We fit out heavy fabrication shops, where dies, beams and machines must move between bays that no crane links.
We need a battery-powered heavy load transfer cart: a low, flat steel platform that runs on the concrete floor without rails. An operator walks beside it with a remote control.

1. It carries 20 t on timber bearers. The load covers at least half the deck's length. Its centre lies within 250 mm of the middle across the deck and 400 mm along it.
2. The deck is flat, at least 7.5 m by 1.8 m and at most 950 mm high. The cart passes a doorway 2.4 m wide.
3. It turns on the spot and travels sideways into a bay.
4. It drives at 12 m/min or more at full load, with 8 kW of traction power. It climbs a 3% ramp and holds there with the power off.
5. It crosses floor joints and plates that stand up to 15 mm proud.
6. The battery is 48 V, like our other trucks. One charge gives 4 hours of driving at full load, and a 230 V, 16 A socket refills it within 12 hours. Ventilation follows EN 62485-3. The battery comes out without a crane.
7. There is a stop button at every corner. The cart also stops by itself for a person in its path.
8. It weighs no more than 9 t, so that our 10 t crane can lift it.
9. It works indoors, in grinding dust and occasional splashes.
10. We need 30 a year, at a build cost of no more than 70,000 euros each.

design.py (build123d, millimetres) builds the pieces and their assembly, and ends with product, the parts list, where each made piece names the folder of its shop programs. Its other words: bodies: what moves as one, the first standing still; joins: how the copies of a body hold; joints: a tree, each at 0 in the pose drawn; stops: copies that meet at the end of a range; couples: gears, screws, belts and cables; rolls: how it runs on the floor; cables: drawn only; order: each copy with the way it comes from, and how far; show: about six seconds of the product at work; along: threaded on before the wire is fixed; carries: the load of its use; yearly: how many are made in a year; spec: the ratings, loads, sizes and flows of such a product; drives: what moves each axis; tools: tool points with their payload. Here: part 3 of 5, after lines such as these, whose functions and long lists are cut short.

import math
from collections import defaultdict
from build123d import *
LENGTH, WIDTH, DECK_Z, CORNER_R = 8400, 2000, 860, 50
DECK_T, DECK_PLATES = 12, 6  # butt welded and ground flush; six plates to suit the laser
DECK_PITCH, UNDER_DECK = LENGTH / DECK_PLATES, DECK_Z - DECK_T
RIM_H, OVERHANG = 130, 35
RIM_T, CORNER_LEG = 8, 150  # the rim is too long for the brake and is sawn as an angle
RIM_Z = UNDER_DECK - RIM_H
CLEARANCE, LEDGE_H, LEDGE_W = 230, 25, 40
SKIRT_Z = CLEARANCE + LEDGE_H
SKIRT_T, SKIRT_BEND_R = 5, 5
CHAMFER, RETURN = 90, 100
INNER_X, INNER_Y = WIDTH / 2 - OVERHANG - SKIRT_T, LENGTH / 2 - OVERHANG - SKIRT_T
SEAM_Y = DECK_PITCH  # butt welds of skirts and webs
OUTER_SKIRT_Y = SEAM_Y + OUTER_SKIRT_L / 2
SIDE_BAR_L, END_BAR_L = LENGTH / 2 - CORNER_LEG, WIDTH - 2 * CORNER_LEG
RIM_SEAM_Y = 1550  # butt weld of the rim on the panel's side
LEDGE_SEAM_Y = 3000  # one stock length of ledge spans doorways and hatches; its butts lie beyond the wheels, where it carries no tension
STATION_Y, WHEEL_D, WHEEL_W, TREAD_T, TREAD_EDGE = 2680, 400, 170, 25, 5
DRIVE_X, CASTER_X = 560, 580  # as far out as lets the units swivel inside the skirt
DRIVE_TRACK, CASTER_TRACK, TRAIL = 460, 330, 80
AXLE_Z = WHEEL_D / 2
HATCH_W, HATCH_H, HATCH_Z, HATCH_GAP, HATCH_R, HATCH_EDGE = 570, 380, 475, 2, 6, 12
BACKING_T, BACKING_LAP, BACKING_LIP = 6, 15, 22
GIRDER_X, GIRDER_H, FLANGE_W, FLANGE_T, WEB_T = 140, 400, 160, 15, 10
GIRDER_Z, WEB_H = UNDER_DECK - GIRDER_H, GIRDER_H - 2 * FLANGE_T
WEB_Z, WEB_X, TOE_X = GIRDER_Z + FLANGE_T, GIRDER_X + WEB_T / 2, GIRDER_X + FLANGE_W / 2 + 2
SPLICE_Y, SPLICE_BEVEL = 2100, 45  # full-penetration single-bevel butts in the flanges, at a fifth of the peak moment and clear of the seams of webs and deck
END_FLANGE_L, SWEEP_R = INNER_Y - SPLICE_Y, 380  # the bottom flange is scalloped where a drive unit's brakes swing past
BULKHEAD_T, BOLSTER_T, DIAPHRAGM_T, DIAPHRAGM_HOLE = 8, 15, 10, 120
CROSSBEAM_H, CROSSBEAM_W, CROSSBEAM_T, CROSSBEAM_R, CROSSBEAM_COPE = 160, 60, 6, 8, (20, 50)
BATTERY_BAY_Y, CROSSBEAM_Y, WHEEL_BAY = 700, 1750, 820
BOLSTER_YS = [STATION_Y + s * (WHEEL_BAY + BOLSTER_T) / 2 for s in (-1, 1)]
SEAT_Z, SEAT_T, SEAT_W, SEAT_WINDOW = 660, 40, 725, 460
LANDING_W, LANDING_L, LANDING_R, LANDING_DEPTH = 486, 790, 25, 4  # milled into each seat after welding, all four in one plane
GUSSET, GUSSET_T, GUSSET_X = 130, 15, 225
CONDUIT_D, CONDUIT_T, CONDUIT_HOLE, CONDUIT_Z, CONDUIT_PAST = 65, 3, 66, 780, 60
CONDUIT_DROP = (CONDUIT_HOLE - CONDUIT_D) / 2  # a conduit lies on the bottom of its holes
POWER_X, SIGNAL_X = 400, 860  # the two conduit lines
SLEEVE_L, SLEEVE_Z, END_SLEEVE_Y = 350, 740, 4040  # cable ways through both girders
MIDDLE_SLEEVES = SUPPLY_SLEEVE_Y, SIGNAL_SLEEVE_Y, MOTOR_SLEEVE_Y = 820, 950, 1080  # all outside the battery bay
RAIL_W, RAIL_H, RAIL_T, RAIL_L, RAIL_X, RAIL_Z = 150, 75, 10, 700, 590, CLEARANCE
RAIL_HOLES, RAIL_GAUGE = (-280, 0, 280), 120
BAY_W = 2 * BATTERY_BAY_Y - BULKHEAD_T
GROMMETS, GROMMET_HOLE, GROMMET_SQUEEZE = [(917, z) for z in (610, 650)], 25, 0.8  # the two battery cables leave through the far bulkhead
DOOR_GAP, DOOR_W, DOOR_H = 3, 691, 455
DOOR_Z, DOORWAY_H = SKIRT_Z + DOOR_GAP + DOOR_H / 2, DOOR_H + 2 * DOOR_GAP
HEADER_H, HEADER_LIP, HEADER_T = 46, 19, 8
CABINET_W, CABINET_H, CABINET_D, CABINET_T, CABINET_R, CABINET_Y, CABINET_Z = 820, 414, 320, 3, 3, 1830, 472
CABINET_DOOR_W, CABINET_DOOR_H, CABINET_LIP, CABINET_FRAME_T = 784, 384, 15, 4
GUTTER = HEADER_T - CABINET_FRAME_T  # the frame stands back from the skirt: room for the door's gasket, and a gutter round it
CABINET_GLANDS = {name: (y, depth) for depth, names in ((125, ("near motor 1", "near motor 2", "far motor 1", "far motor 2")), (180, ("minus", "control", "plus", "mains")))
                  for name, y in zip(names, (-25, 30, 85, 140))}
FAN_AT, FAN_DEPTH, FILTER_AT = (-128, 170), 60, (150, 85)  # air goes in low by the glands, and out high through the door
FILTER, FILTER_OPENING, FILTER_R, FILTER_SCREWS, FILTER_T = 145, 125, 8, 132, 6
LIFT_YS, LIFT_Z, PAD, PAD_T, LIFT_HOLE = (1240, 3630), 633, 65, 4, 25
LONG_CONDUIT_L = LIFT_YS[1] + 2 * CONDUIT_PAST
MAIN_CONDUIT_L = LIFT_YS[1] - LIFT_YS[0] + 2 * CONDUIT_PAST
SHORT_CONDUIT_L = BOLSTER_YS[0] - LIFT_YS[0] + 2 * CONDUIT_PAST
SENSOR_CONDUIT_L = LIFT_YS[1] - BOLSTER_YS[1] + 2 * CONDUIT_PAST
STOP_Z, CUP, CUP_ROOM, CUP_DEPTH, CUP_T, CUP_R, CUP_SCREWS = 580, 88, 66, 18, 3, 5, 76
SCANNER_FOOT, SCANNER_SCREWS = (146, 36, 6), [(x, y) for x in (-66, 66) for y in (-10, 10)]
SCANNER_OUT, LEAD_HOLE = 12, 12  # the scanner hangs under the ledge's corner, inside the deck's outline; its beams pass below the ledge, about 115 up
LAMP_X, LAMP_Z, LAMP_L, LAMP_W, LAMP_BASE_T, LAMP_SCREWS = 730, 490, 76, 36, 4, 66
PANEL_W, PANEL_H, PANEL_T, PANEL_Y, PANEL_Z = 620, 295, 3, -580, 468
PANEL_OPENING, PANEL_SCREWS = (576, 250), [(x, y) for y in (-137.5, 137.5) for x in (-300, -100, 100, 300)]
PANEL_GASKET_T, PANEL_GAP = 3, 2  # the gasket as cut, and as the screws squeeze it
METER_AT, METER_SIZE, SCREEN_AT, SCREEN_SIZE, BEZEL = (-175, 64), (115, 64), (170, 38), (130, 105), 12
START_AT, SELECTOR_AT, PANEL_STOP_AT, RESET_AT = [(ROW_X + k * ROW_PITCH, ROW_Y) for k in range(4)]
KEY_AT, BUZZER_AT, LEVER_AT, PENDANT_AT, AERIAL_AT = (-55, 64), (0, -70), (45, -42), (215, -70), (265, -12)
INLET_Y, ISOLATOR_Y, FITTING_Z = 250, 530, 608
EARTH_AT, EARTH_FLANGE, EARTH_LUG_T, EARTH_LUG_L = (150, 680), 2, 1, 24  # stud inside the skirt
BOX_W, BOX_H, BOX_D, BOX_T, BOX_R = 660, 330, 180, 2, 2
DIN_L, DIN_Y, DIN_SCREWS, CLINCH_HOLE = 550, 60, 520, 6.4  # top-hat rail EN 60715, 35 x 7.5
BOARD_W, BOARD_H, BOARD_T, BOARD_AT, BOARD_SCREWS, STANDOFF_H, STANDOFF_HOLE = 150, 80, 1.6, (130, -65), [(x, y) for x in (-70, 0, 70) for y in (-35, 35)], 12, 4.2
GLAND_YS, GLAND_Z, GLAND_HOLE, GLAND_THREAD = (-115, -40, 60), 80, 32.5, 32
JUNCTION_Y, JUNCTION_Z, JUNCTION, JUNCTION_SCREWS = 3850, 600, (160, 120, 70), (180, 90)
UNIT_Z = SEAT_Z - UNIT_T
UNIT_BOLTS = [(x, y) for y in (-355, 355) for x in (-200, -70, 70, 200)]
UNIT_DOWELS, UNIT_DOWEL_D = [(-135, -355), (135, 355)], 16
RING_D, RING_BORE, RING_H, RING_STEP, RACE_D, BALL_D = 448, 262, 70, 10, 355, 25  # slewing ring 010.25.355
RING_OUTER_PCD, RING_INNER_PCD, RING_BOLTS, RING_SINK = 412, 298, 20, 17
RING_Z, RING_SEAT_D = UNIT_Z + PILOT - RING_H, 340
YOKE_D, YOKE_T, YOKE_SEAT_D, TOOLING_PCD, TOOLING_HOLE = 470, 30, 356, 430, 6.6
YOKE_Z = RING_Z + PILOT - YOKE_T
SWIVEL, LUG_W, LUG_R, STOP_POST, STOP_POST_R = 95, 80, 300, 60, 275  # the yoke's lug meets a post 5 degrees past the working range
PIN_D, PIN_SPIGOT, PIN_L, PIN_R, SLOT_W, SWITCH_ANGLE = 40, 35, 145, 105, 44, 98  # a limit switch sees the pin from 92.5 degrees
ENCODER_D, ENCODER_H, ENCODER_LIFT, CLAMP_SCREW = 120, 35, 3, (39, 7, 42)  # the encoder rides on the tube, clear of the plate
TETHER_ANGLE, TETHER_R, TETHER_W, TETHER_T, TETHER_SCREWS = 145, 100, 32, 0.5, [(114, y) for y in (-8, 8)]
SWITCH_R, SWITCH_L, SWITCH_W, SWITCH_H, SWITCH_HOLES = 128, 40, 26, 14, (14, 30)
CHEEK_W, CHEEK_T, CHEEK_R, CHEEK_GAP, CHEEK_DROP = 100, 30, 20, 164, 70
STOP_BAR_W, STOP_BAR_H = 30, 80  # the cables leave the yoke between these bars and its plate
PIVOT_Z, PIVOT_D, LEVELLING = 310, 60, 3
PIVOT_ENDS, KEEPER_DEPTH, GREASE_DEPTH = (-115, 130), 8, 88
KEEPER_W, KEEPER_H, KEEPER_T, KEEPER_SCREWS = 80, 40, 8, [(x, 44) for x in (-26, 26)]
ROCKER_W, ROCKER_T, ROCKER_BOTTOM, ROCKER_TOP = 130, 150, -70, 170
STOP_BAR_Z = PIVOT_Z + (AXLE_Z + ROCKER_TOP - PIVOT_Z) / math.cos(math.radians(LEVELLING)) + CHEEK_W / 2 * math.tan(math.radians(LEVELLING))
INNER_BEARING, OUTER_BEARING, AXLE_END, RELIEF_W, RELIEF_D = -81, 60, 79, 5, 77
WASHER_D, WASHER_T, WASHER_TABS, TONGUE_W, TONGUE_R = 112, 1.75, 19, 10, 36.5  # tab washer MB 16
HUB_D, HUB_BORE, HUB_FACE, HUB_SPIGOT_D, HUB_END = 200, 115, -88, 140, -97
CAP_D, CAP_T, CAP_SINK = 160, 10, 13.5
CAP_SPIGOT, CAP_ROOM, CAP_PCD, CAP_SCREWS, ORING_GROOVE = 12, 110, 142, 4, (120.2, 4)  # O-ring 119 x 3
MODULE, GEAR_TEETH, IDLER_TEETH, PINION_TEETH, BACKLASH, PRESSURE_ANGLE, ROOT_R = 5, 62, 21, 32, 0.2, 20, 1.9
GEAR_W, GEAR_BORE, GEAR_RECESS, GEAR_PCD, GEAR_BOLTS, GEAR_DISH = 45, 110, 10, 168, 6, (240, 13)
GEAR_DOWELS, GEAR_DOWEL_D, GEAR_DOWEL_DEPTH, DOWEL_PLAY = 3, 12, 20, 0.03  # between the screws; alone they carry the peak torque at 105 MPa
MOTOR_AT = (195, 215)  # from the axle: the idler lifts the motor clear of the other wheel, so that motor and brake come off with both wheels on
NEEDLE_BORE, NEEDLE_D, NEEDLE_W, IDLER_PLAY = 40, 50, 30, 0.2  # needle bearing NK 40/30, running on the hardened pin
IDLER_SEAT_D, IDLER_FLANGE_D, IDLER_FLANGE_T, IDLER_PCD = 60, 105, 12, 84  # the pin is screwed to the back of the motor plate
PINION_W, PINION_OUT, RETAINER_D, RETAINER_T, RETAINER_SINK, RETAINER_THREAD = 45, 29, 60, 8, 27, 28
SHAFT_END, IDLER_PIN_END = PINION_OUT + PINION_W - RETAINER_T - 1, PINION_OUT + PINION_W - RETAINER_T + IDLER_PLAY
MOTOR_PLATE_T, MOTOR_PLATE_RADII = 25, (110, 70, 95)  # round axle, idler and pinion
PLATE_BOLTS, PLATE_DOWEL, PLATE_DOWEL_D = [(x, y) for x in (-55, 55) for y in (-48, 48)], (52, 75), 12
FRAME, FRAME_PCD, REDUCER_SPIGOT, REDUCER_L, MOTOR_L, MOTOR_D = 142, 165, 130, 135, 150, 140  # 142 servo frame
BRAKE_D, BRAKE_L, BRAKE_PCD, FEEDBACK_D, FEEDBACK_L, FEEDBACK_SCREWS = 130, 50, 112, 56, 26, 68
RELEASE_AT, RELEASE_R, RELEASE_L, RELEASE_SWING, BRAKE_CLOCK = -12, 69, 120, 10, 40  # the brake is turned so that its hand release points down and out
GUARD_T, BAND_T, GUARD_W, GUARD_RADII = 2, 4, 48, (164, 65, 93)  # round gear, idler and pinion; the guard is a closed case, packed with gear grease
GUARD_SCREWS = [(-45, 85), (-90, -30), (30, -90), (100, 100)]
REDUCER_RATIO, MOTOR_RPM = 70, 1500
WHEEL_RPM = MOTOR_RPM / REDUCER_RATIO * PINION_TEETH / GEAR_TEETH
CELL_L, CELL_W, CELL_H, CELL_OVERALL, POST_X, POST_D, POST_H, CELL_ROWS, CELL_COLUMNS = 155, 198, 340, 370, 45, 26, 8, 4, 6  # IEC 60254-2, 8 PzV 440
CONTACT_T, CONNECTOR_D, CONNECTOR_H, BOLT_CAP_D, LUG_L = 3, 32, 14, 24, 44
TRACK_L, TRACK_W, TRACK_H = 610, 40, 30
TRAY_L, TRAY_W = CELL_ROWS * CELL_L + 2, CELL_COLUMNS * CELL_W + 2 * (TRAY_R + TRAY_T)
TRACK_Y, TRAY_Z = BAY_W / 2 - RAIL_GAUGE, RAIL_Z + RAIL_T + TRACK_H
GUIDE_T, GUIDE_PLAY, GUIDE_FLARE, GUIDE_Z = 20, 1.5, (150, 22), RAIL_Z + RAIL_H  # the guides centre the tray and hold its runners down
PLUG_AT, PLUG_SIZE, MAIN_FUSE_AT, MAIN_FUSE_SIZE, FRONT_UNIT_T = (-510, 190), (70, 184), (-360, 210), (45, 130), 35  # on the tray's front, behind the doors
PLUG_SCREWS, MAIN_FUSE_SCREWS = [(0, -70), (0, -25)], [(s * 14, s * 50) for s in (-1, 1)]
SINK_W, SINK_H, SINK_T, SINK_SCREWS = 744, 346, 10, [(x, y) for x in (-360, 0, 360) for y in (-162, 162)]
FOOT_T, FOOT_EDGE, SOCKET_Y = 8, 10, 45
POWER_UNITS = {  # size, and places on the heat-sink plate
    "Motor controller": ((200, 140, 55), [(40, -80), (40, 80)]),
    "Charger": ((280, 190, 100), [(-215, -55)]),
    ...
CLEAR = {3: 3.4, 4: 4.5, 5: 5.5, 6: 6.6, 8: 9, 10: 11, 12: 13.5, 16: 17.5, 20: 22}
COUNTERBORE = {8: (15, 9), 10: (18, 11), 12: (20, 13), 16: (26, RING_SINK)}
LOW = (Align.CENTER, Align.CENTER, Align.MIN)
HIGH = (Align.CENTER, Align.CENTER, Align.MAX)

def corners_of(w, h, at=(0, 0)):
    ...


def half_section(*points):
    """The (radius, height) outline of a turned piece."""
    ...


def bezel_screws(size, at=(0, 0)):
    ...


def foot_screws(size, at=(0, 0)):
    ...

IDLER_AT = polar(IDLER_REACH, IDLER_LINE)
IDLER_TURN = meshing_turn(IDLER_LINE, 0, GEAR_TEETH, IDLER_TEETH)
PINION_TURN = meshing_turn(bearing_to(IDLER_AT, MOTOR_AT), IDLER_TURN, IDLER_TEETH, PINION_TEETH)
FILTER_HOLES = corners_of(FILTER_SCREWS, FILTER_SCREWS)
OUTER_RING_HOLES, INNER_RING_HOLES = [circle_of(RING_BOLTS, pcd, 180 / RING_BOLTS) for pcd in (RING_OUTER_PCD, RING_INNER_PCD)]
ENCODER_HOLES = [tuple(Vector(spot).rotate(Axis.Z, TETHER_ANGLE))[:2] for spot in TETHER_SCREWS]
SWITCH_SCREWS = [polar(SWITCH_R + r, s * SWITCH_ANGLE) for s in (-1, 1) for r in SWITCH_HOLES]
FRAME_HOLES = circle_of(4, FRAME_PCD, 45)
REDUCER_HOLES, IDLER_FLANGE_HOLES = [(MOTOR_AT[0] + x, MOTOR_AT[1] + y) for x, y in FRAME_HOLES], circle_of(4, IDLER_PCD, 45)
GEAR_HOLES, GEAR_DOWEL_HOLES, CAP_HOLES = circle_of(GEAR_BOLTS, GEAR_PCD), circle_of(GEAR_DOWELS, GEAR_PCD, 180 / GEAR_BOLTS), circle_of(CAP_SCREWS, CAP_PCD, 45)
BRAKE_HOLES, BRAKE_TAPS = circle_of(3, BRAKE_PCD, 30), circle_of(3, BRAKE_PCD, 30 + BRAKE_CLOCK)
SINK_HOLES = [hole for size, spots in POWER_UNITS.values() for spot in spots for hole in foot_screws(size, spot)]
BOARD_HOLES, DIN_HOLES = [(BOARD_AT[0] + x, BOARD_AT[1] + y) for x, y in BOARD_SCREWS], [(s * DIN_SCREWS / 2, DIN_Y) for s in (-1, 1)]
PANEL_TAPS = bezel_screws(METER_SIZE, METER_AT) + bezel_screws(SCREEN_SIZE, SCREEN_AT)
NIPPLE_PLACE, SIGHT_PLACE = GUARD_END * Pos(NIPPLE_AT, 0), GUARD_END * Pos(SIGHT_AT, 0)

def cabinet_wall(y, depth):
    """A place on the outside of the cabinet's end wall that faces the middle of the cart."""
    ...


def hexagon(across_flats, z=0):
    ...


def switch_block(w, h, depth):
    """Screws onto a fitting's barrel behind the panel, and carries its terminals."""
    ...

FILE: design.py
def make_isolator_body():
    return switch_block(70, 70, 60)


def make_inlet_housing():
    return switch_block(44, 44, 60)


def display_case(size, depth):
    w, h = size
    with BuildPart() as case:
        with BuildSketch():
            RectangleRounded(w, h, 3)
        extrude(amount=5)
        Box(w - 2 * BEZEL - 2, h - 2 * BEZEL - 2, depth, align=HIGH)
        with Locations((0, 0, 3)):
            Box(w - 2 * BEZEL, h - 2 * BEZEL, 2, align=LOW, mode=Mode.SUBTRACT)
        with Locations(*bezel_screws(size)):
            Hole(CLEAR[3] / 2)
    return case.part


def display_glass(size):
    with BuildPart() as glass, Locations((0, 0, 3)):
        Box(size[0] - 2 * BEZEL, size[1] - 2 * BEZEL, 1, align=LOW)
    return glass.part


def make_battery_meter():
    return display_case(METER_SIZE, 35)


def make_meter_glass():
    return display_glass(METER_SIZE)


def make_touch_screen():
    return display_case(SCREEN_SIZE, 35)


def make_screen_glass():
    return display_glass(SCREEN_SIZE)


def make_din_rail():
    with BuildPart() as rail:
        with BuildSketch(Plane.YZ):
            Polygon((-13.5, 0), (13.5, 0), (13.5, 6.5), (17.5, 6.5), (17.5, 7.5), (12.5, 7.5), (12.5, 1), (-12.5, 1), (-12.5, 7.5), (-17.5, 7.5), (-17.5, 6.5), (-13.5, 6.5), align=None)
        extrude(amount=DIN_L / 2, both=True)
        with GridLocations(DIN_SCREWS, 0, 2, 1):
            Hole(CLEAR[5] / 2)
    return rail.part


def rail_unit(w, h, depth):
    """A housing with stepped terminal shoulders, whose two clips catch behind the rail."""
    side = [(h / 2, 7.5), (h / 2, depth - 18), (h / 2 - 16, depth - 18), (h / 2 - 16, depth)]
    clip = [(17.5, 7.5), (17.5, 6.5), (16.9, 6.5), (17.5, 4), (19, 4), (19, 7.5)]
    with BuildPart() as unit:
        with BuildSketch(Plane.YZ):
            Polygon(*clip, *side, *[(-y, z) for y, z in reversed(clip + side)], align=None)
        extrude(amount=w / 2, both=True)
    return unit.part


def make_logic_unit():
    return rail_unit(130, 90, 80)


def make_safety_relay():
    return rail_unit(45, 100, 100)


def make_radio_receiver():
    return rail_unit(70, 90, 70)


def make_terminal_strip():
    return rail_unit(120, 56, 56)


def make_branch_fuses():
    return rail_unit(60, 76, 66)


def make_cable_gland():
    with BuildPart() as gland:
        revolve(half_section((0, -12), (GLAND_THREAD / 2, -12), (GLAND_THREAD / 2, 0), (17, 0), (17, 22), (14, 27), (0, 27)), Axis.Z)
        extrude(hexagon(36), 6)
        Hole(12)
    return gland.part


def make_gland_nut():
    with BuildPart() as nut:
        extrude(hexagon(41), 6)
        Hole(GLAND_THREAD / 2)
    return nut.part


def make_conduit_bush():
    bore = CONDUIT_D / 2 - CONDUIT_T
    with BuildPart() as bush:
        revolve(half_section((bore - 1.5, -12), (bore - 0.5, -12), (bore + 0.02, -10), (bore + 0.02, 0), (CONDUIT_D / 2, 0), (CONDUIT_D / 2, 4), (bore + 1, 4), (bore - 1.5, 1)), Axis.Z)
    return bush.part


def make_lead_bush():
    with BuildPart() as bush:
        revolve(half_section((4, 1 - SKIRT_T), (LEAD_HOLE / 2 - 0.5, 1 - SKIRT_T), (LEAD_HOLE / 2 + 0.02, 2 - SKIRT_T), (LEAD_HOLE / 2 + 0.02, 0), (8, 0), (8, 2), (4, 2)), Axis.Z)
    return bush.part


def make_grommet():  # grips a battery cable gas-tight
    seat = GROMMET_HOLE / 2 + GROMMET_SQUEEZE
    with BuildPart() as grommet:
        revolve(half_section((7, 3), (16, 3), (16, 0), (seat, 0), (seat, -BULKHEAD_T), (seat + 1.5, -BULKHEAD_T), (10, -BULKHEAD_T - 6), (7, -BULKHEAD_T - 6)), Axis.Z)
    return grommet.part


def filter_grille(depth):
    """A louvred cover over a filter mat; its housing goes through the wall."""
    with BuildPart() as grille:
        with BuildSketch():
            RectangleRounded(FILTER, FILTER, 5)
        extrude(amount=FILTER_T)
        with BuildSketch():
            RectangleRounded(FILTER_OPENING - 1, FILTER_OPENING - 1, FILTER_R)
        extrude(amount=-depth)
        with GridLocations(0, 12, 1, 9):
            Box(FILTER_OPENING - 15, 6, 2 * FILTER_T, mode=Mode.SUBTRACT)
        with Locations((0, 0, -FILTER_T)):
            Cylinder(FILTER_OPENING / 2 - 5, depth, align=HIGH, mode=Mode.SUBTRACT)
        with Locations(*FILTER_HOLES):
            Hole(CLEAR[4] / 2)
    return grille.part


def make_filter_fan():
    return filter_grille(FAN_DEPTH)


def make_exit_filter():
    return filter_grille(20)


def make_earth_stud():
    with BuildPart() as stud:
        Cylinder(7, EARTH_FLANGE, align=LOW)
        Cylinder(6 / 2, EARTH_FLANGE + 10, align=LOW)
    return stud.part

def make_earth_lug():
    with BuildPart() as lug:
        with BuildSketch():
            SlotCenterPoint((5, 0), (0, 0), 11)
        extrude(amount=EARTH_LUG_T)
        with Locations(Location((EARTH_LUG_L, 0, EARTH_LUG_T), (0, 90, 0))):
            Cylinder(2.5, EARTH_LUG_L / 2, align=HIGH)
        Hole(CLEAR[6] / 2)
    return lug.part


def make_junction_box():
    w, h, depth = JUNCTION
    with BuildPart() as box:
        with BuildSketch():
            RectangleRounded(w, h, 8)
        extrude(amount=depth)
        Box(JUNCTION_SCREWS[0] + 16, JUNCTION_SCREWS[1] + 16, 4, align=LOW)
        with Locations((0, 0, depth)), GridLocations(40, 30, 3, 3):  # M12 sockets
            Cylinder(8, 12, align=LOW)
        with Locations(*corners_of(*JUNCTION_SCREWS)):
            Hole(CLEAR[6] / 2)
    return box.part


# ---------------------------------------------------------------- bought: battery and power electrics

def make_cell():
    with BuildPart() as cell:
        with BuildSketch():
            RectangleRounded(CELL_L, CELL_W, 6)
        extrude(amount=CELL_H)
        with Locations((0, 0, CELL_H)):
            with GridLocations(2 * POST_X, 0, 2, 1):
                Cylinder(POST_D / 2, POST_H, align=LOW)
            with Locations((0, 60)):  # relief valve; the cell is never watered
                Cylinder(17, 14, align=LOW)
        with Locations((0, 0, CELL_H + POST_H)), GridLocations(2 * POST_X, 0, 2, 1):
            Hole(10 / 2, 20)
    return cell.part


def cell_connector(ends, length):
    """Insulated cable along X with a moulded head on each post: its skirt covers the post, and its cup takes the bolt's cap."""
    with BuildPart() as connector:
        with Locations(Location((0, 0, CONNECTOR_H / 2 - 1), (0, 90, 0))):
            Cylinder(7.5, length, align=LOW)
        with Locations(*[(x, 0, 0.5 - POST_H) for x in ends]):
            Cylinder(CONNECTOR_D / 2, POST_H + CONNECTOR_H - 0.5, align=LOW)
            Cylinder(POST_D / 2 + 0.2, POST_H - 0.5, align=LOW, mode=Mode.SUBTRACT)
        with Locations(*[(x, 0, CONNECTOR_H) for x in ends]):
            CounterBoreHole(CLEAR[10] / 2, BOLT_CAP_D / 2 + 0.1, CONNECTOR_H - CONTACT_T)
    return connector.part


def make_short_cell_link():
    return cell_connector((0, CELL_L - 2 * POST_X), CELL_L - 2 * POST_X)


def make_long_cell_link():
    return cell_connector((0, CELL_W), CELL_W)


def make_cable_lug():
    return cell_connector((0,), LUG_L)


def make_terminal_bolt():
    """Its head is moulded over, and seals in the connector's cup."""
    with BuildPart() as bolt:
        Cylinder(10 / 2, 20, align=HIGH)
        chamfer(bolt.edges().sort_by(Axis.Z)[0], 0.6)
        Cylinder(BOLT_CAP_D / 2, CONNECTOR_H - CONTACT_T, align=LOW)
        extrude(hexagon(19), CELL_OVERALL - CELL_H - POST_H - CONTACT_T)
    return bolt.part


def make_roller_track():
    """The rollers stand 4 above the channel."""
    with BuildPart() as track:
        Box(TRACK_L, TRACK_W, TRACK_H - 4, align=LOW)
        with Locations(*[Location((s * x, 0, TRACK_H - 13), (90, 0, 0)) for x in (40, 110, 180, 245) for s in (-1, 1)]):
            Cylinder(13, TRACK_W - 10)
        with Locations(*[(x, 0, TRACK_H - 4) for x in RAIL_HOLES]):
            CounterBoreHole(CLEAR[8] / 2, COUNTERBORE[8][0] / 2, COUNTERBORE[8][1])
    return track.part


def front_unit(size, screws):
    """A housing that is screwed flat on the tray's front; its cables enter at both ends."""
    with BuildPart() as unit:
        with BuildSketch():
            RectangleRounded(*size, 5)
        extrude(amount=FRONT_UNIT_T)
        with Locations(*screws):
            Hole(CLEAR[5] / 2)
    return unit.part


def make_battery_plug():
    with BuildPart() as pair:
        add(front_unit(PLUG_SIZE, PLUG_SCREWS))
        with Locations((0, 0, FRONT_UNIT_T)):
            Box(PLUG_SIZE[0], 3, 6, mode=Mode.SUBTRACT)
    return pair.part


def make_main_fuse():
    return front_unit(MAIN_FUSE_SIZE, MAIN_FUSE_SCREWS)


TERMINALS = {"Motor controller": ["second motor", "minus", "plus", "first motor"], "Charger": ["minus", "plus", "interlock", "mains"], "Converter": ["minus", "plus", "24 V"],
             "Contactor": ["out", "coil and mirror contact", "in"], "Precharge unit": ["out", "coil", "in"], "Fuse block": ["charger", "converter", "precharge", "feed"],
             "Output fuses": ["fan", "control box", "in"], "Mains breaker": ["out", "in"], "Negative bar": ["near controller", "far controller", "charger", "converter", "battery"]}


def stud_places(name):
    """The terminal studs on top of a unit, in a row along its length."""
    count = len(TERMINALS[name])
    pitch = min((POWER_UNITS[name][0][0] - 70) / (count - 1), 50)
    return [(k - (count - 1) / 2) * pitch for k in range(count)]


def power_unit(name, fins=0):
    """A cased unit on a foot plate, with terminal studs on top."""
    size = w, h, height = POWER_UNITS[name][0]
    with BuildPart() as unit:
        with BuildSketch():
            RectangleRounded(w, h, 6)
        extrude(amount=FOOT_T)
        with BuildSketch():
            RectangleRounded(w - 4 * FOOT_EDGE, h - 4, 8)
        extrude(amount=height - 12)
        with Locations(*[(x, 0) for x in stud_places(name)]):
            Cylinder(11, height, align=LOW)
        if name == "Motor controller":  # sockets for two encoders, the control bus and safe torque off
            with GridLocations(0, 2 * SOCKET_Y, 1, 2):
                Box(120, 24, height, align=LOW)
        if fins:
            with Locations(*[(0, s * h / 3.2, height - 12) for s in (-1, 1)]), GridLocations(20, 0, fins, 1):
                Box(4, h / 3.2, 12, align=LOW)
        with Locations(*foot_screws(size)):
            Hole(CLEAR[6] / 2)
    return unit.part


def make_motor_controller():
    return power_unit("Motor controller")


def make_charger():
    return power_unit("Charger", fins=11)


def make_converter():
    return power_unit("Converter", fins=5)


def make_contactor():
    return power_unit("Contactor")


def make_precharge_unit():
    return power_unit("Precharge unit")


def make_fuse_block():
    return power_unit("Fuse block")


def make_output_fuses():
    return power_unit("Output fuses")


def make_mains_breaker():
    return power_unit("Mains breaker")


def make_negative_bar():
    return power_unit("Negative bar")


# ---------------------------------------------------------------- where each copy stands, and when it goes in

places, bodies = defaultdict(list), defaultdict(list, frame=[])
joins, joints, stops, couples, drives, cables, order, wheels, mouths = [], [], [], [], [], [], [], [], []

ALONG = Plane.YZ.location  # stands a plate along the cart, its face toward +X
ACROSS = Plane.XZ.location  # stands a plate across the cart, its face toward -Y
FLIP, HALF_TURN = Rot(180, 0, 0), Rot(0, 0, 180)
TURNS = {1: Location(), -1: HALF_TURN}
UP, DOWN, BENCH = (0, 0, 1), (0, 0, -1), 900


def put(piece, place, body="frame"):
    places[piece].append(place)
    bodies[body].append(name := f"{piece}-{len(places[piece])}")
    return name


def point(place, x=0, y=0, z=0):
    return [round(v, 3) for v in (place * Pos(x, y, z)).position]


def way(place, x=0, y=0, z=1):
    return [round(v, 6) + 0 for v in (place * Pos(x, y, z)).position - place.position]


def fit(steps, copies, direction=None, travel=BENCH):
    """One step of assembly; returns what it was given."""
    step = {"put": [copies] if isinstance(copies, str) else copies}
    steps.append(step | {"from": list(direction), "travel": travel} if direction else step)
    return copies


def fit_along(steps, copies, *moves):
    steps.append({"put": [copies] if isinstance(copies, str) else copies, "path": [list(move) for move in moves]})
    return copies


def group(name):
    """A sub-assembly that is built aside: its steps, and the name by which it is put."""
    order.append({"group": name, "steps": (steps := [])})
    return steps, "@" + name


def screw_down(steps, piece, face, spots, z=0, body="frame", travel=100):
    """Screws whose heads bear at height z of a face."""
    return fit(steps, [put(piece, face * Pos(x, y, z), body) for x, y in spots], way(face), travel)


def screw_up(steps, piece, face, spots, z=0, body="frame", travel=100):
    """Screws that come from behind a face."""
    return screw_down(steps, piece, face * FLIP, [(x, -y) for x, y in spots], -z, body, travel)


def weld(copy, *others):
    joins.extend([copy, other, "weld"] for other in others)
    return copy


def press(copy, *others):
    joins.extend([copy, other, "press"] for other in others)
    return copy


def hinge(name, on, moves, at, axis, **more):
    joints.append({"name": name, "type": "hinge", "on": on, "moves": moves, "at": at, "axis": axis, **more})
    return name


def girder(side):
    """One welded I-girder; MAG fillets, and butt welds at the splices, whose grooves open away from the web."""
    steps, name = group("right girder" if side > 0 else "left girder")
    centre = Pos(side * GIRDER_X, 0, 0)
    webs = {0: fit(steps, put("Middle web", centre * Pos(-WEB_T / 2, 0, WEB_Z) * ALONG))}
    for end, turn in TURNS.items():
        webs[end] = fit(steps, weld(put("End web", centre * turn * Pos(-WEB_T / 2, SEAM_Y, WEB_Z) * ALONG), webs[0]), (side, 0, 0))
    for z, direction, over in ((GIRDER_Z + FLANGE_T / 2, DOWN, FLIP), (UNDER_DECK - FLANGE_T / 2, UP, Location())):
        flanges = {0: fit(steps, weld(put("Girder flange", centre * Pos(0, 0, z) * Rot(0, 0, 90) * over), *webs.values()), direction)}
        for end in TURNS:
            piece = "Scalloped flange" if direction == DOWN and end != side else "End flange"
            flanges[end] = fit(steps, weld(put(piece, centre * Pos(0, end * (SPLICE_Y + END_FLANGE_L / 2), z) * Rot(0, 0, 90 * end)), webs[end], flanges[0]), direction)
    return name, webs, flanges


def third(y):
    """Which of the three lengths of web or skirt lies at y."""
    return 0 if abs(y) < SEAM_Y else int(math.copysign(1, y))


def cable_way(piece, start, walls):
    """A tube that is pushed through its holes and tacked; its two mouths get bushes after painting."""
    length = {"Main conduit": MAIN_CONDUIT_L, "Short conduit": SHORT_CONDUIT_L, "Long conduit": LONG_CONDUIT_L, "Sensor conduit": SENSOR_CONDUIT_L, "Girder sleeve": SLEEVE_L}[piece]
    tube = fit(order, weld(put(piece, start), *walls), way(start, z=-1), LENGTH * 0.6)
    mouths.extend((tube, mouth) for mouth in (start * FLIP, start * Pos(0, 0, length)))


def conduit_bushes():
    """From below; in a wheel bay, through the window of the seat."""
    for tube, mouth in mouths:
        in_bay = abs(abs(mouth.position.Y) - STATION_Y) < WHEEL_BAY / 2
        fit_along(order, press(put("Conduit bush", mouth), tube), way(mouth, z=320 if in_bay else 110), (0, 0, -BENCH))


TRAY = Pos(-RAIL_X + (TRAY_L - TRACK_L) / 2, 0, TRAY_Z)


def beside_tray(s, y, z, t):
    """The place of a flat piece along the tray; on the near side it is turned over."""
    return TRAY * (Pos(0, y, z) if s > 0 else Pos(0, -y, z + t) * FLIP)


def beam_grid():
    """Girders, cross members, wheel seats, rails and conduits. Returns the webs, the top flanges and the cross members, by side and place."""
    (right, right_webs, right_tops), (left, left_webs, left_tops) = girder(1), girder(-1)
    webs, members = {1: right_webs, -1: left_webs}, {}
    stations = [0] + [s * y for s in (-1, 1) for y in (BATTERY_BAY_Y, CROSSBEAM_Y, *LIFT_YS, *BOLSTER_YS)]
    fit(order, right)
    fit(order, [weld(put("Diaphragm", Pos(0, y + DIAPHRAGM_T / 2, WEB_Z + WEB_H / 2) * ACROSS), webs[1][third(y)], webs[-1][third(y)]) for y in stations], (-1, 0, 0))
    fit(order, left, (-1, 0, 0))
    for side, turn in TURNS.items():
        for y in stations:
            deep = dict.fromkeys(LIFT_YS, "Bulkhead") | ({0: "Bulkhead"} if side > 0 else {BATTERY_BAY_Y: "Cable bulkhead" if y > 0 else "Battery bulkhead"})
            piece, t = ("Bolster", BOLSTER_T) if abs(y) in BOLSTER_YS else (deep[abs(y)], BULKHEAD_T) if abs(y) in deep else ("Crossbeam", CROSSBEAM_T)
            members[side, y] = weld(put(piece, turn * Pos(WEB_X, side * y + t / 2, UNDER_DECK) * ACROSS), webs[side][third(y)])
        fit(order, [members[side, y] for y in stations], (side, 0, 0), WIDTH)
        for end in TURNS:
            piece, x = ("Drive seat", DRIVE_X) if side != end else ("Caster seat", CASTER_X)
            centre = Pos(side * x, end * STATION_Y, SEAT_Z - LANDING_DEPTH)
            bolsters = sorted((end * y, members[side, end * y]) for y in BOLSTER_YS)
            seat = fit(order, weld(put(piece, centre * turn), webs[side][end], *[b for _, b in bolsters]), (side, 0, 0), WIDTH)
            fit(order, [weld(put("Seat gusset", centre * half * Pos(x - GUSSET_T / 2, -WHEEL_BAY / 2, SEAT_T) * ALONG), seat, bolster)
                        for half, (_, bolster) in zip(TURNS.values(), bolsters) for x in (-GUSSET_X, GUSSET_X)], UP)
        fit(order, [weld(put("Lifting boss", turn * Pos(INNER_X, side * s * y, LIFT_Z) * ALONG), members[side, s * y]) for s in (-1, 1) for y in LIFT_YS], (side, 0, 0))
    for s in TURNS:
        wall = members[-1, s * BATTERY_BAY_Y]
        rail = fit(order, weld(put("Rail", Pos(-RAIL_X, s * BAY_W / 2, RAIL_Z) * TURNS[-s]), wall), DOWN)
        fit(order, weld(put("Tray guide", beside_tray(s, BAY_W / 2, GUIDE_Z - TRAY_Z, GUIDE_T)), wall, rail), UP)
    runs = [("Main conduit", POWER_X, -BOLSTER_YS[0] - CONDUIT_PAST, 1, (0, -LIFT_YS[0])), ("Girder sleeve", POWER_X, BATTERY_BAY_Y + SLEEVE_L / 2, -1, (BATTERY_BAY_Y,)),
            ("Short conduit", -POWER_X, BOLSTER_YS[0] + CONDUIT_PAST, -1, (LIFT_YS[0], CROSSBEAM_Y)),
            ("Main conduit", SIGNAL_X, -LIFT_YS[1] - CONDUIT_PAST, 1, (-LIFT_YS[0], -LIFT_YS[1])), ("Long conduit", SIGNAL_X, LIFT_YS[1] + CONDUIT_PAST, -1, (0, LIFT_YS[1])),
            *[("Sensor conduit", s * POWER_X, -s * (LIFT_YS[1] + CONDUIT_PAST), s, (-s * LIFT_YS[1],)) for s in TURNS]]
    for piece, x, start, heading, tacked in runs:
        cable_way(piece, Pos(x, start, CONDUIT_Z - CONDUIT_DROP) * Rot(-90 * heading, 0, 0), [members[1 if x > 0 else -1, y] for y in tacked])
    for y in (*MIDDLE_SLEEVES, END_SLEEVE_Y, -END_SLEEVE_Y):
        cable_way("Girder sleeve", Pos(-SLEEVE_L / 2, y, SLEEVE_Z - CONDUIT_DROP) * ALONG, [webs[side][third(y)] for side in TURNS])
    return webs, {1: right_tops, -1: left_tops}, members


SKIRT_FACE = Pos(INNER_X + SKIRT_T, 0, 0) * ALONG
END_FACE = Pos(0, -INNER_Y - SKIRT_T, 0) * ACROSS
CORNERS = [Pos(-WIDTH / 2, -LENGTH / 2, 0), Pos(WIDTH / 2, -LENGTH / 2, 0) * Rot(0, 0, 90)]  # the second carries the scanner
CHAMFER_FACE = Pos(OVERHANG + CHAMFER / 2, OVERHANG + CHAMFER / 2, 0) * Rot(0, 0, -45) * ACROSS
SCANNER_SEAT = CHAMFER_FACE * Pos(0, CLEARANCE, SCANNER_OUT) * Rot(90, 0, 0)  # on the ledge's underside, facing down
HATCH_PLACES, FAR_FACE = {end: SKIRT_FACE * Pos(end * STATION_Y, HATCH_Z, -SKIRT_T) for end in TURNS}, HALF_TURN * SKIRT_FACE  # one at each wheel unit
CABINET = FAR_FACE * Pos(-CABINET_Y, CABINET_Z, -SKIRT_T - CABINET_D)
PANEL = SKIRT_FACE * Pos(PANEL_Y, PANEL_Z)
BOX = PANEL * Pos(0, 0, -SKIRT_T - BOX_D)
EARTH = SKIRT_FACE * Pos(*EARTH_AT, -SKIRT_T) * FLIP


def cabinet_shell(steps, skirt):
    """Seam welded behind its opening in the skirt."""
    inward = way(CABINET, z=-1)
    body = fit(steps, weld(put("Cabinet body", CABINET), skirt), inward)
    frame = fit(steps, weld(put("Cabinet frame", CABINET * Pos(0, 0, CABINET_D - GUTTER - CABINET_FRAME_T)), body), UP)
    for piece, y, direction in (("Cabinet plate", CABINET_H / 2 + CABINET_T, UP), ("Cabinet floor", -CABINET_H / 2, DOWN)):
        fit(steps, weld(put(piece, CABINET * Pos(0, y) * Rot(90, 0, 0)), body, frame, skirt), direction)
    fit(steps, [press(put("Clinch nut", CABINET * Pos(x, y) * FLIP), body) for x, y in SINK_SCREWS], inward)


def skin(webs, tops, members):
    """Skirts, ledge, deck and rim, stitch welded to the grid and seam welded to each other."""
    skirts, bosses = {}, iter(range(1, 9))
    for side, turn in TURNS.items():
        at, out = lambda y: turn * SKIRT_FACE * Pos(y, SKIRT_Z, -SKIRT_T), (side, 0, 0)
        steps, middle = group("panel side" if side > 0 else "door side")
        if side > 0:
            box = fit(steps, put("Control box", BOX))
            fit(steps, [press(put("Clinch nut", BOX * Pos(x, y) * FLIP), box) for x, y in DIN_HOLES], (-1, 0, 0))
            fit(steps, [press(put("Standoff", BOX * Pos(x, y)), box) for x, y in BOARD_HOLES], (-1, 0, 0))
            skirts[side, 0] = fit(steps, weld(put("Panel skirt", at(0)), box), out)
            fit(steps, weld(put("Earth stud", EARTH), skirts[side, 0]), way(EARTH))
        else:
            skirts[side, 0] = fit(steps, put("Door skirt", at(0)))
            fit(steps, weld(put("Door frame", FAR_FACE * Pos(0, DOOR_Z + DOOR_H / 2 - HEADER_LIP, -SKIRT_T - HEADER_T)), skirts[side, 0]), (-side, 0, 0))
        lengths = [middle]
        for hand, over in ((-1, Location()), (1, Pos(0, 0, SKIRT_T) * Rot(0, 180, 0))):
            end, piece = hand * side, "Cabinet skirt" if side < 0 and hand < 0 else "Hatch skirt"
            steps, length = group(f"{'right' if side > 0 else 'left'} {'far' if end > 0 else 'near'} hatch side")
            skirts[side, end] = fit(steps, weld(put(piece, at(hand * OUTER_SKIRT_Y) * over), skirts[side, 0]))
            fit(steps, weld(put("Hatch frame", turn * HATCH_PLACES[hand] * Pos(0, 0, -BACKING_T)), skirts[side, end]), (-side, 0, 0))
            if piece == "Cabinet skirt":
                cabinet_shell(steps, skirts[side, end])
            lengths.append(length)
        for length in lengths:
            fit(order, length, out)
        for y in [s * y for s in (-1, 1) for y in LIFT_YS]:
            weld(f"Lifting boss-{next(bosses)}", skirts[side, third(y)])
    for (side, y), member in members.items():
        weld(member, skirts[side, third(y)])
    ends, corners = {}, {}
    for half, turn in TURNS.items():
        end = -half
        ends[end] = fit(order, weld(put("End skirt", turn * END_FACE * Pos(0, SKIRT_Z, -SKIRT_T)), webs[1][end], webs[-1][end]), (0, end, 0))
        for side, corner in zip((-half, half), CORNERS):
            face = turn * corner * CHAMFER_FACE
            corners[side, end] = turn * corner, fit(order, weld(put("Corner plate", face * Pos(0, SKIRT_Z, -SKIRT_T)), ends[end], skirts[side, end]), way(face))
    ledge_z, ledges, end_ledges = CLEARANCE + LEDGE_H / 2, {}, {}
    for side in TURNS:
        at = lambda y: Pos(side * (WIDTH - LEDGE_W) / 2, y, ledge_z) * Rot(0, 0, 90)
        chord = fit(order, weld(put("Side ledge", at(0)), *[skirts[side, k] for k in (-1, 0, 1)]), DOWN)
        for end in TURNS:
            ledges[side, end] = fit(order, weld(put("Ledge extension", at(end * (LEDGE_SEAM_Y + SIDE_BAR_L) / 2)), chord, skirts[side, end]), DOWN)
        end_ledges[side] = fit(order, weld(put("End ledge", Pos(0, side * (LENGTH - LEDGE_W) / 2, ledge_z)), ends[side]), DOWN)
    for (side, end), (corner, plate) in corners.items():
        fit(order, weld(put("Ledge corner", corner * Pos(0, 0, CLEARANCE)), plate, ledges[side, end], end_ledges[end]), DOWN)
    deck = {}
    for k in range(DECK_PLATES):
        y = (k + 0.5) * DECK_PITCH - LENGTH / 2
        end = 1 if y > 0 else -1
        plate = put("Deck plate", Pos(0, y, UNDER_DECK)) if 0 < k < DECK_PLATES - 1 else put("Deck end plate", Pos(0, y, UNDER_DECK) * TURNS[-end])
        carried = [member for (_, at), member in members.items() if abs(at - y) < DECK_PITCH / 2]
        flanges = [tops[side][key] for side in TURNS for key, under in ((0, abs(y) - DECK_PITCH / 2 < SPLICE_Y), (end, abs(y) + DECK_PITCH / 2 > SPLICE_Y)) if under]
        deck[y] = fit(order, weld(plate, *list(deck.values())[-1:], *flanges, skirts[1, third(y)], skirts[-1, third(y)], *carried), UP)
    rims, end_rims, end_plates = {}, {}, {-1: deck[min(deck)], 1: deck[max(deck)]}
    runs = {1: [("Side rim", -SIDE_BAR_L, RIM_SEAM_Y), ("Rim extension", RIM_SEAM_Y, SIDE_BAR_L)],
            -1: [("Short side rim", -SIDE_BAR_L, -BATTERY_BAY_Y), ("Vent rim", -BATTERY_BAY_Y, BATTERY_BAY_Y), ("Short side rim", BATTERY_BAY_Y, SIDE_BAR_L)]}
    for side, turn in TURNS.items():
        lengths = []
        for piece, start, stop in runs[side]:
            over = [y for y in deck if start < y + DECK_PITCH / 2 and y - DECK_PITCH / 2 < stop]
            if piece == "Vent rim":
                rim = put(piece, turn * Pos(WIDTH / 2 - RIM_T, 0, RIM_Z) * ALONG)
            else:
                rim = weld(put(piece, Pos(side * WIDTH / 2, (start + stop) / 2, RIM_Z) * turn * Rot(0, 0, 90)), *sorted({skirts[side, third(y)] for y in over}))
            lengths.append(fit(order, weld(rim, *[deck[y] for y in over], *lengths[-1:]), (side, 0, 0)))
        rims[side, -1], rims[side, 1] = lengths[0], lengths[-1]
        end_rims[-side] = fit(order, weld(put("End rim", turn * Pos(0, -LENGTH / 2, RIM_Z)), ends[-side], end_plates[-side]), (0, -side, 0))
    for (side, end), (corner, plate) in corners.items():
        soffit = fit(order, weld(put("Rim soffit", corner * Pos(0, 0, RIM_Z)), plate), way(corner * CHAMFER_FACE))
        fit(order, weld(put("Rim corner", corner * Pos(0, 0, RIM_Z)), soffit, end_plates[end], rims[side, end], end_rims[end]), way(corner * CHAMFER_FACE))


def geared_motor(name, face, rocker):
    """Motor plate, idler, reducer, motor, brake, encoder and pinion on one end face of a rocker. Returns the group, the idler, and the motor's stator and rotor."""
    (idler_steps, idler_group), (steps, built) = group(name + " idler"), group(name + " geared motor")
    idler_body, pinion_body, rotor_body, out, back = name + " idler", name + " pinion", name + " rotor", way(face), way(face, z=-1)
    stud, reducer = face * Pos(IDLER_AT), face * Pos(MOTOR_AT)
    shaft, motor = reducer * Rot(0, 0, PINION_TURN), reducer * Pos(0, 0, -REDUCER_L)
    tail = motor * Pos(0, 0, -MOTOR_L)
    brake = tail * Rot(0, 0, BRAKE_CLOCK)
    encoder, retained = brake * Pos(0, 0, -BRAKE_L), PINION_OUT + PINION_W - RETAINER_T
    plate = fit(steps, put("Motor plate", face, rocker))
    fit(steps, press(put("Dowel 12x40", face * Pos(*PLATE_DOWEL, -17), rocker), plate), back)
    fit(steps, put("Idler pin", stud, rocker), back)
    screw_up(steps, "Cap screw M10x30", stud, IDLER_FLANGE_HOLES, -IDLER_FLANGE_T, rocker)
    _, output, sun = fit(steps, [put("Reducer case", reducer, rocker), put("Reducer output", shaft, pinion_body), put("Reducer input", reducer, rotor_body)], back)
    screw_down(steps, "Cap screw M10x30", face, REDUCER_HOLES, MOTOR_PLATE_T - COUNTERBORE[10][1], rocker)
    _, stator, rotor = fit(steps, [put("Motor case", motor, rocker), put("Motor stator", motor, rocker), put("Motor rotor", motor, rotor_body)], back)
    screw_up(steps, "Cap screw M8x30", motor, FRAME_HOLES, -14, rocker, 200)
    release, release_body = brake * Pos(0, 0, RELEASE_AT) * Rot(0, 0, -90), name + " brake release"
    fit(steps, [put("Brake magnet", brake, rocker), put("Brake armature", brake, rocker), put("Brake disc", tail, rotor_body), put("Release lever", release, release_body)], back)
    hinge(release_body, rocker, release_body, point(release), way(release, 0, 1, 0), range=[0, RELEASE_SWING], holds_by="hand")
    screw_up(steps, "Cap screw M6x60", brake, BRAKE_HOLES, -BRAKE_L, rocker)
    fit(steps, [put("Motor encoder", encoder, rocker), press(put("Encoder disc", encoder, rotor_body), rotor)], back)
    screw_up(steps, "Cap screw M4x12", encoder, [(s * FEEDBACK_SCREWS / 2, 0) for s in (-1, 1)], -4, rocker)
    pinion = fit(steps, put("Pinion", shaft * Pos(0, 0, PINION_OUT), pinion_body), out)
    idler = fit(idler_steps, put("Idler", stud * Pos(0, 0, PINION_OUT + IDLER_PLAY / 2) * Rot(0, 0, IDLER_TURN), idler_body))
    fit(idler_steps, press(put("Needle bearing", stud * Pos(0, 0, (PINION_OUT + retained - NEEDLE_W) / 2), idler_body), idler), back)
    fit(steps, idler_group, out)
    for axis, z, body in ((shaft, retained, pinion_body), (stud, IDLER_PIN_END, rocker)):
        fit(steps, put("Pinion retainer", axis * Pos(0, 0, z), body), out)
        screw_down(steps, "Retainer screw M12x30", axis, [(0, 0)], z + RETAINER_T - 0.06, body)
    for body, axis in ((idler_body, stud), (pinion_body, reducer), (rotor_body, reducer)):
        hinge(body, rocker, body, point(axis), [1, 0, 0])
    couples.append({"follows": pinion_body, "drive": idler_body, "ratio": -IDLER_TEETH / PINION_TEETH, "between": [pinion, idler]})
    couples.append({"follows": rotor_body, "drive": pinion_body, "ratio": REDUCER_RATIO, "between": [sun, output], "unit": True})
    return built, idler, [stator, rotor]


def gear_guard(name, seat, rocker):
    """Welded from three sheets and sealed to the wheel; the teeth are greased and looked at from its end, with the wheel on."""
    steps, built = group(name + " guard")
    foot = seat * Pos(0, 0, GUARD_T)
    back = fit(steps, put("Guard back", seat, rocker))
    band = fit(steps, weld(put("Guard band", foot, rocker), back), way(seat))
    cap = fit(steps, weld(put("Guard cap", foot * Pos(0, 0, GUARD_W), rocker), band), way(seat))
    joins.append([fit(steps, put("Guard seal", foot * Pos(0, 0, GUARD_W + GUARD_T), rocker), way(seat)), cap, "glue"])
    screw_down(steps, "Grease nipple", foot * NIPPLE_PLACE, [(0, 0)], body=rocker)
    joins.append([fit(steps, put("Blanking plug", foot * SIGHT_PLACE, rocker), way(foot * SIGHT_PLACE)), band, "snap"])
    return built


def wheel(name, hub, rocker, driven):
    """A wheel with its inner bearing, seal and gear, and its cap with the O-ring. Returns both groups, the core and the gear."""
    steps, built = group(name)
    back, gear = way(hub, z=-1), None
    core, tread = put("Wheel core", hub, name), put("Tread", hub, name)
    fit(steps, core)
    fit(steps, tread, way(hub))
    joins.append([tread, core, "overmould"])
    seat = hub * Pos(0, 0, INNER_BEARING)
    fit(steps, [press(put("Bearing cup", seat, name), core), put("Bearing cone", seat, rocker)], back)
    fit(steps, press(put("Lip seal", hub * Pos(0, 0, HUB_END), name), core), back)
    if driven:
        fit(steps, [press(put("Dowel 12x40", hub * Pos(x, y, HUB_FACE + GEAR_DOWEL_DEPTH) * FLIP, name), core) for x, y in GEAR_DOWEL_HOLES], back)
        gear = fit(steps, put("Wheel gear", hub * Pos(0, 0, HUB_FACE - GEAR_W), name), back)
        screw_up(steps, "Cap screw M12x50", hub, GEAR_HOLES, HUB_FACE - GEAR_W + GEAR_DISH[1], name)
    steps, cap = group(name + " cap")
    lid = fit(steps, put("Hub cap", hub * Pos(0, 0, WHEEL_W / 2), name))
    fit(steps, press(put("O-ring", hub * Pos(0, 0, (WHEEL_W - CAP_SPIGOT) / 2), name), lid), back)
    wheels.append([hinge(name, rocker, name, point(hub), [1, 0, 0]), tread])
    return built, cap, core, gear

def wheel_unit(name, base, driven):
    """One twin-wheel unit, built on the bench and bolted under its seat. Its screws are of class 10.9 or better; their threadlocker is not listed as a join."""
    yoke, rocker = name + " yoke", name + " rocker"
    carrier = base * Pos(0, 0 if driven else -TRAIL, 0)
    pivot, top = carrier * Pos(0, 0, PIVOT_Z) * ACROSS * HALF_TURN, base * Pos(0, 0, SEAT_Z)
    axle_piece, track = ("Drive axle", DRIVE_TRACK) if driven else ("Caster axle", CASTER_TRACK)
    hinge(name + " swivel", "frame", yoke, point(base, z=RING_Z), [0, 0, 1], **({"range": [-SWIVEL, SWIVEL]} if driven else {}))
    hinge(name + " levelling", yoke, rocker, point(pivot), way(carrier, 0, 1, 0), range=[-LEVELLING, LEVELLING], holds_by="load")  # the floor moves it

    steps, yoke_group = group(yoke)
    plate = fit(steps, put("Drive yoke plate" if driven else "Caster yoke plate", base * Pos(0, 0, YOKE_Z), yoke))
    cheeks = fit(steps, [weld(put("Yoke cheek", carrier * turn * Pos(0, -CHEEK_GAP / 2, PIVOT_Z) * ACROSS, yoke), plate) for turn in TURNS.values()], DOWN)
    bars = fit(steps, [weld(put("Stop bar", carrier * Pos(s * (CHEEK_W - STOP_BAR_W) / 2, 0, STOP_BAR_Z + STOP_BAR_H / 2) * Rot(0, 0, 90), yoke), *cheeks) for s in (1, -1)], DOWN)
    if driven:
        tube, pin = fit(steps, [put("Cable tube", base * Pos(0, 0, YOKE_Z), yoke), put("Switch pin", base * Pos(PIN_R, 0, YOKE_Z + YOKE_T), yoke)], UP)
        joins.extend([copy, plate, "glue"] for copy in (tube, pin))

    unit_plate = upper = put("Unit plate", base * Pos(0, 0, UNIT_Z))
    if driven:
        steps, upper = group(name + " plate")
        fit(steps, unit_plate)
        for s in (-1, 1):
            post = put("Stop post", base * Rot(0, 0, s * SWIVEL) * Pos(STOP_POST_R, s * (LUG_W + STOP_POST) / 2, (UNIT_Z + YOKE_Z) / 2) * Rot(0, 90, 0))
            fit(steps, weld(post, unit_plate), DOWN)
            stops.append({"joint": name + " swivel", "at": s * SWIVEL, "between": [plate, post]})

    steps = []
    block = fit(steps, put("Rocker", carrier * Pos(0, 0, AXLE_Z) * ACROSS, rocker))
    stops.extend({"joint": name + " levelling", "at": s * LEVELLING, "between": [block, bar]} for s, bar in zip((-1, 1), bars))
    for bush in [carrier * turn * Pos(0, -ROCKER_T / 2, PIVOT_Z) * ACROSS for turn in TURNS.values()]:
        fit(steps, press(put("Pivot bush", bush, rocker), block), way(bush))
    fit(steps, press(put(axle_piece, carrier * Pos(0, 0, AXLE_Z) * ALONG, rocker), block), way(carrier, 1, 0, 0))
    for turn in TURNS.values():
        hub = carrier * turn * Pos(track / 2, 0, AXLE_Z) * ALONG
        face, out = hub * Pos(0, 0, (ROCKER_W - track) / 2), way(hub)
        wheel_name = f"{name} {'outer' if out[0] * point(base)[0] > 0 else 'inner'} wheel"
        if driven:
            drive, idler, motor = geared_motor(wheel_name, face, rocker)
            fit_along(steps, drive, way(hub, z=260), way(hub, BENCH, 0, 0))
            screw_down(steps, "Cap screw M12x30", face, PLATE_BOLTS, MOTOR_PLATE_T - COUNTERBORE[12][1], rocker)
            fit(steps, gear_guard(wheel_name, face * Pos(0, 0, MOTOR_PLATE_T), rocker), out)
            screw_down(steps, "Button screw M6x12", face, GUARD_SCREWS, MOTOR_PLATE_T + GUARD_T, rocker)
        built, cap, core, gear = wheel(wheel_name, hub, rocker, driven)
        fit(steps, built, out)
        seat = hub * Pos(0, 0, OUTER_BEARING)
        fit(steps, [press(put("Bearing cup", seat * FLIP, wheel_name), core), put("Bearing cone", seat * FLIP, rocker)], out)
        fit(steps, put("Tab washer", seat * turn, rocker), out)
        fit(steps, put("Lock nut", seat * turn * Pos(0, 0, WASHER_T), rocker), out)
        fit(steps, cap, out)
        screw_down(steps, "Countersunk screw M6x20", hub, CAP_HOLES, WHEEL_W / 2 + CAP_T - 0.03, wheel_name)
        if driven:
            couples.append({"follows": wheel_name + " idler", "drive": wheel_name, "ratio": -GEAR_TEETH / IDLER_TEETH, "between": [idler, gear]})
            drives.append({"joint": wheel_name, "by": motor, "rated": 1500, "peak": 3000, "speed": round(6 * WHEEL_RPM), "brake": True})

    fit(steps, yoke_group, UP)
    fit(steps, put("Pivot pin", pivot, yoke), way(pivot))
    fit_along(steps, put("Keeper plate", pivot * Pos(0, 0, CHEEK_GAP / 2 + CHEEK_T), yoke), way(pivot, 0, KEEPER_DEPTH + 2, 0), way(pivot, z=BENCH))
    screw_down(steps, "Cap screw M10x30", pivot, KEEPER_SCREWS, CHEEK_GAP / 2 + CHEEK_T + KEEPER_T, yoke)
    screw_up(steps, "Grease nipple", pivot, [(0, 0)], PIVOT_ENDS[0], yoke)
    fit(steps, [put("Slewing inner ring", base * Pos(0, 0, RING_Z), yoke), put("Slewing outer ring", base * Pos(0, 0, RING_Z))], UP)
    screw_down(steps, "Cap screw M16x65", base, INNER_RING_HOLES, RING_Z + RING_H - RING_STEP - RING_SINK, yoke)
    fit(steps, upper, UP)
    screw_down(steps, "Cap screw M16x55", top, OUTER_RING_HOLES)
    fit(steps, [press(put("Dowel 16x50", top * Pos(x, y, -25)), unit_plate) for x, y in UNIT_DOWELS], UP)
    if driven:
        encoder = top * Pos(0, 0, ENCODER_LIFT)
        _, sleeve, _ = fit(steps, [put("Swivel encoder", encoder), put("Encoder sleeve", encoder, yoke), put("Encoder tether", top * Rot(0, 0, TETHER_ANGLE))], UP)
        screw_down(steps, "Cap screw M4x16", encoder * Location(CLAMP_SCREW, (-90, 0, 0)), [(0, 0)], 0, yoke)
        joins.append([sleeve, tube, "clamp"])
        screw_down(steps, "Cap screw M5x10", top, ENCODER_HOLES, TETHER_T)
        fit(steps, [put("Limit switch", top * Rot(0, 0, s * SWITCH_ANGLE) * Pos(SWITCH_R, 0)) for s in (-1, 1)], UP)
        screw_down(steps, "Cap screw M5x25", top, SWITCH_SCREWS, SWITCH_H)
    order.append({"group": name, "steps": steps})
    fit(order, "@" + name, DOWN)
    screw_up(order, "Cap screw M20x55", base, UNIT_BOLTS, UNIT_Z, travel=BENCH)


SINK = CABINET * Pos(0, 0, CABINET_T + SINK_T)
TRAY_FRONT = TRAY * HALF_TURN * Pos(TRAY_L / 2, 0, 0) * ALONG
JUNCTION_PLACE = Pos(WEB_X, -JUNCTION_Y, JUNCTION_Z) * ALONG
RAIL_UNITS = {"Safety relay": -190, "Logic unit": -95, "Terminal strip": 40, "Radio receiver": 145, "Branch fuses": 215}  # along the rail
PANEL_FITTINGS = {START_AT: "Start button", SELECTOR_AT: "Rotary switch", PANEL_STOP_AT: "Stop button", RESET_AT: "Push button", KEY_AT: "Key switch",
                  BUZZER_AT: "Buzzer", LEVER_AT: "Main switch", PENDANT_AT: "Pendant socket", AERIAL_AT: "Aerial"}
DISPLAYS = [("Battery meter", "Meter glass", METER_AT), ("Touch screen", "Screen glass", SCREEN_AT)]


def power_cabinet():
    """The glands; then the heat-sink plate with its units, through the doorway; then the fan."""
    out = way(CABINET)
    for y, depth in sorted(CABINET_GLANDS.values(), key=lambda spot: -spot[1]):
        wall = CABINET * cabinet_wall(y, depth)
        fit_along(order, put("Cable gland", wall), way(wall, z=60), (0, 0, -BENCH))
        fit_along(order, put("Gland nut", wall * Pos(0, 0, -CABINET_T) * FLIP), way(wall, z=-100), way(CABINET, z=BENCH))
    steps, plate = group("heat-sink plate")
    fit(steps, put("Heat sink plate", SINK * Pos(0, 0, -SINK_T)))
    fit(steps, [put(piece, SINK * Pos(spot)) for piece, (_, spots) in POWER_UNITS.items() for spot in spots], out)
    screw_down(steps, "Cap screw M6x16", SINK, SINK_HOLES, FOOT_T, travel=200)
    fit(order, plate, out)
    screw_down(order, "Cap screw M5x16", SINK, SINK_SCREWS, travel=BENCH)
    fan = CABINET * cabinet_wall(*FAN_AT)
    fit_along(order, put("Filter fan", fan), way(fan, z=FAN_DEPTH + 40), (0, 0, -BENCH))
    screw_down(order, "Button screw M4x10", fan, FILTER_HOLES, FILTER_T, travel=50)


def controls():
    """The control box and panel, and the fittings beside them."""
    out, floor = way(PANEL), BOX * Pos(0, 0, BOX_T)
    for side, y in [(1, y) for y in GLAND_YS] + [(-1, GLAND_YS[-1])]:
        wall = BOX * Pos(side * BOX_W / 2, y, GLAND_Z) * Rot(0, 90 * side, 0)
        fit_along(order, put("Cable gland", wall), way(wall, z=20), (-250, 0, 0), (0, 0, -BENCH))
        fit_along(order, put("Gland nut", wall * Pos(0, 0, -BOX_T) * FLIP), way(wall, z=-80), (0, 0, -y / 2), way(PANEL, z=BENCH))
    rail = fit(order, put("DIN rail", floor * Pos(0, DIN_Y)), out)
    screw_down(order, "Button screw M5x6", floor, DIN_HOLES, 1, travel=BENCH)
    for unit in fit(order, [put(piece, floor * Pos(x, DIN_Y)) for piece, x in RAIL_UNITS.items()], out):
        joins.append([unit, rail, "snap"])
    fit(order, put("Driver board", BOX * Pos(*BOARD_AT, STANDOFF_H)), out)
    screw_down(order, "Button screw M3x8", BOX, BOARD_HOLES, STANDOFF_H + BOARD_T, travel=BENCH)
    steps, panel = group("control panel")
    behind, front = PANEL * Pos(0, 0, PANEL_GAP), PANEL * Pos(0, 0, PANEL_GAP + PANEL_T)
    plate = fit(steps, put("Control panel", behind))
    joins.append([fit(steps, put("Panel gasket", behind * FLIP), way(PANEL, z=-1)), plate, "glue"])
    for case, glass, at in DISPLAYS:
        fit(steps, [put(case, front * Pos(at)), put(glass, front * Pos(at))], out)
    screw_down(steps, "Dark screw M3x8", front, PANEL_TAPS, 5)
    fit(steps, [put(piece, front * Pos(at)) for at, piece in PANEL_FITTINGS.items()], out)
    fit(steps, [put("Contact block", behind * Pos(at)) for at in PANEL_FITTINGS], way(PANEL, z=-1))
    fit(order, panel, out)
    screw_down(order, "Panel screw M5x10", front, PANEL_SCREWS)
    for y, head, block in ((INLET_Y, "Charging inlet", "Inlet housing"), (ISOLATOR_Y, "Isolator knob", "Isolator body")):
        face = SKIRT_FACE * Pos(y, FITTING_Z)
        fit(order, put(head, face), out)
        fit_along(order, put(block, face * Pos(0, 0, -SKIRT_T)), (-100, 0, 0), (0, 0, -BENCH))
    for piece, z in (("Earth lug", EARTH_FLANGE), ("Nylon nut", EARTH_FLANGE + EARTH_LUG_T)):
        fit_along(order, put(piece, EARTH * Pos(0, 0, z)), way(EARTH, z=100), (0, 0, -BENCH))


def lead_bush(hole, skirt):
    """Pushed into a hole of the skirt from behind."""
    inside = hole * Pos(0, 0, -SKIRT_T) * FLIP
    fit_along(order, press(put("Lead bush", inside), skirt), way(inside, z=60), (0, 0, -BENCH))


def end_fittings(half, turn):
    """Junction box, lamps, stop buttons and the scanner at one end."""
    box, (name, copy) = turn * JUNCTION_PLACE, ("near", 1) if half > 0 else ("far", 2)
    fit_along(order, put("Junction box", box), way(box, z=150), (0, 0, -BENCH))
    screw_down(order, "Cap screw M6x16", box, corners_of(*JUNCTION_SCREWS), 4)
    for s in (-1, 1):
        lamp = turn * END_FACE * Pos(s * LAMP_X, LAMP_Z)
        lead_bush(lamp, f"End skirt-{copy}")
        fit(order, [put("Lamp base", lamp), put("Lamp lens", lamp)], way(lamp))
        screw_down(order, "Button screw M3x10", lamp, [(0, k * LAMP_SCREWS / 2) for k in (-1, 1)], LAMP_BASE_T)
    for k, corner in enumerate(CORNERS, 1):
        face = turn * corner * CHAMFER_FACE * Pos(0, STOP_Z)
        steps, stop = group(f"{name} stop {k}")
        fit(steps, put("Stop cup", face))
        fit(steps, put("Stop button", face * Pos(0, 0, -CUP_DEPTH)), way(face))
        fit(steps, put("Contact block", face * Pos(0, 0, -CUP_DEPTH - CUP_T)), way(face, z=-1))
        fit(order, stop, way(face))
        screw_down(order, "Button screw M4x10", face, corners_of(CUP_SCREWS, CUP_SCREWS), CUP_T)
    seat = turn * CORNERS[1] * SCANNER_SEAT
    fit(order, [put("Scanner body", seat), put("Scanner head", seat)], DOWN)
    screw_down(order, "Cap screw M6x16", seat, SCANNER_SCREWS, SCANNER_FOOT[2], travel=BENCH)
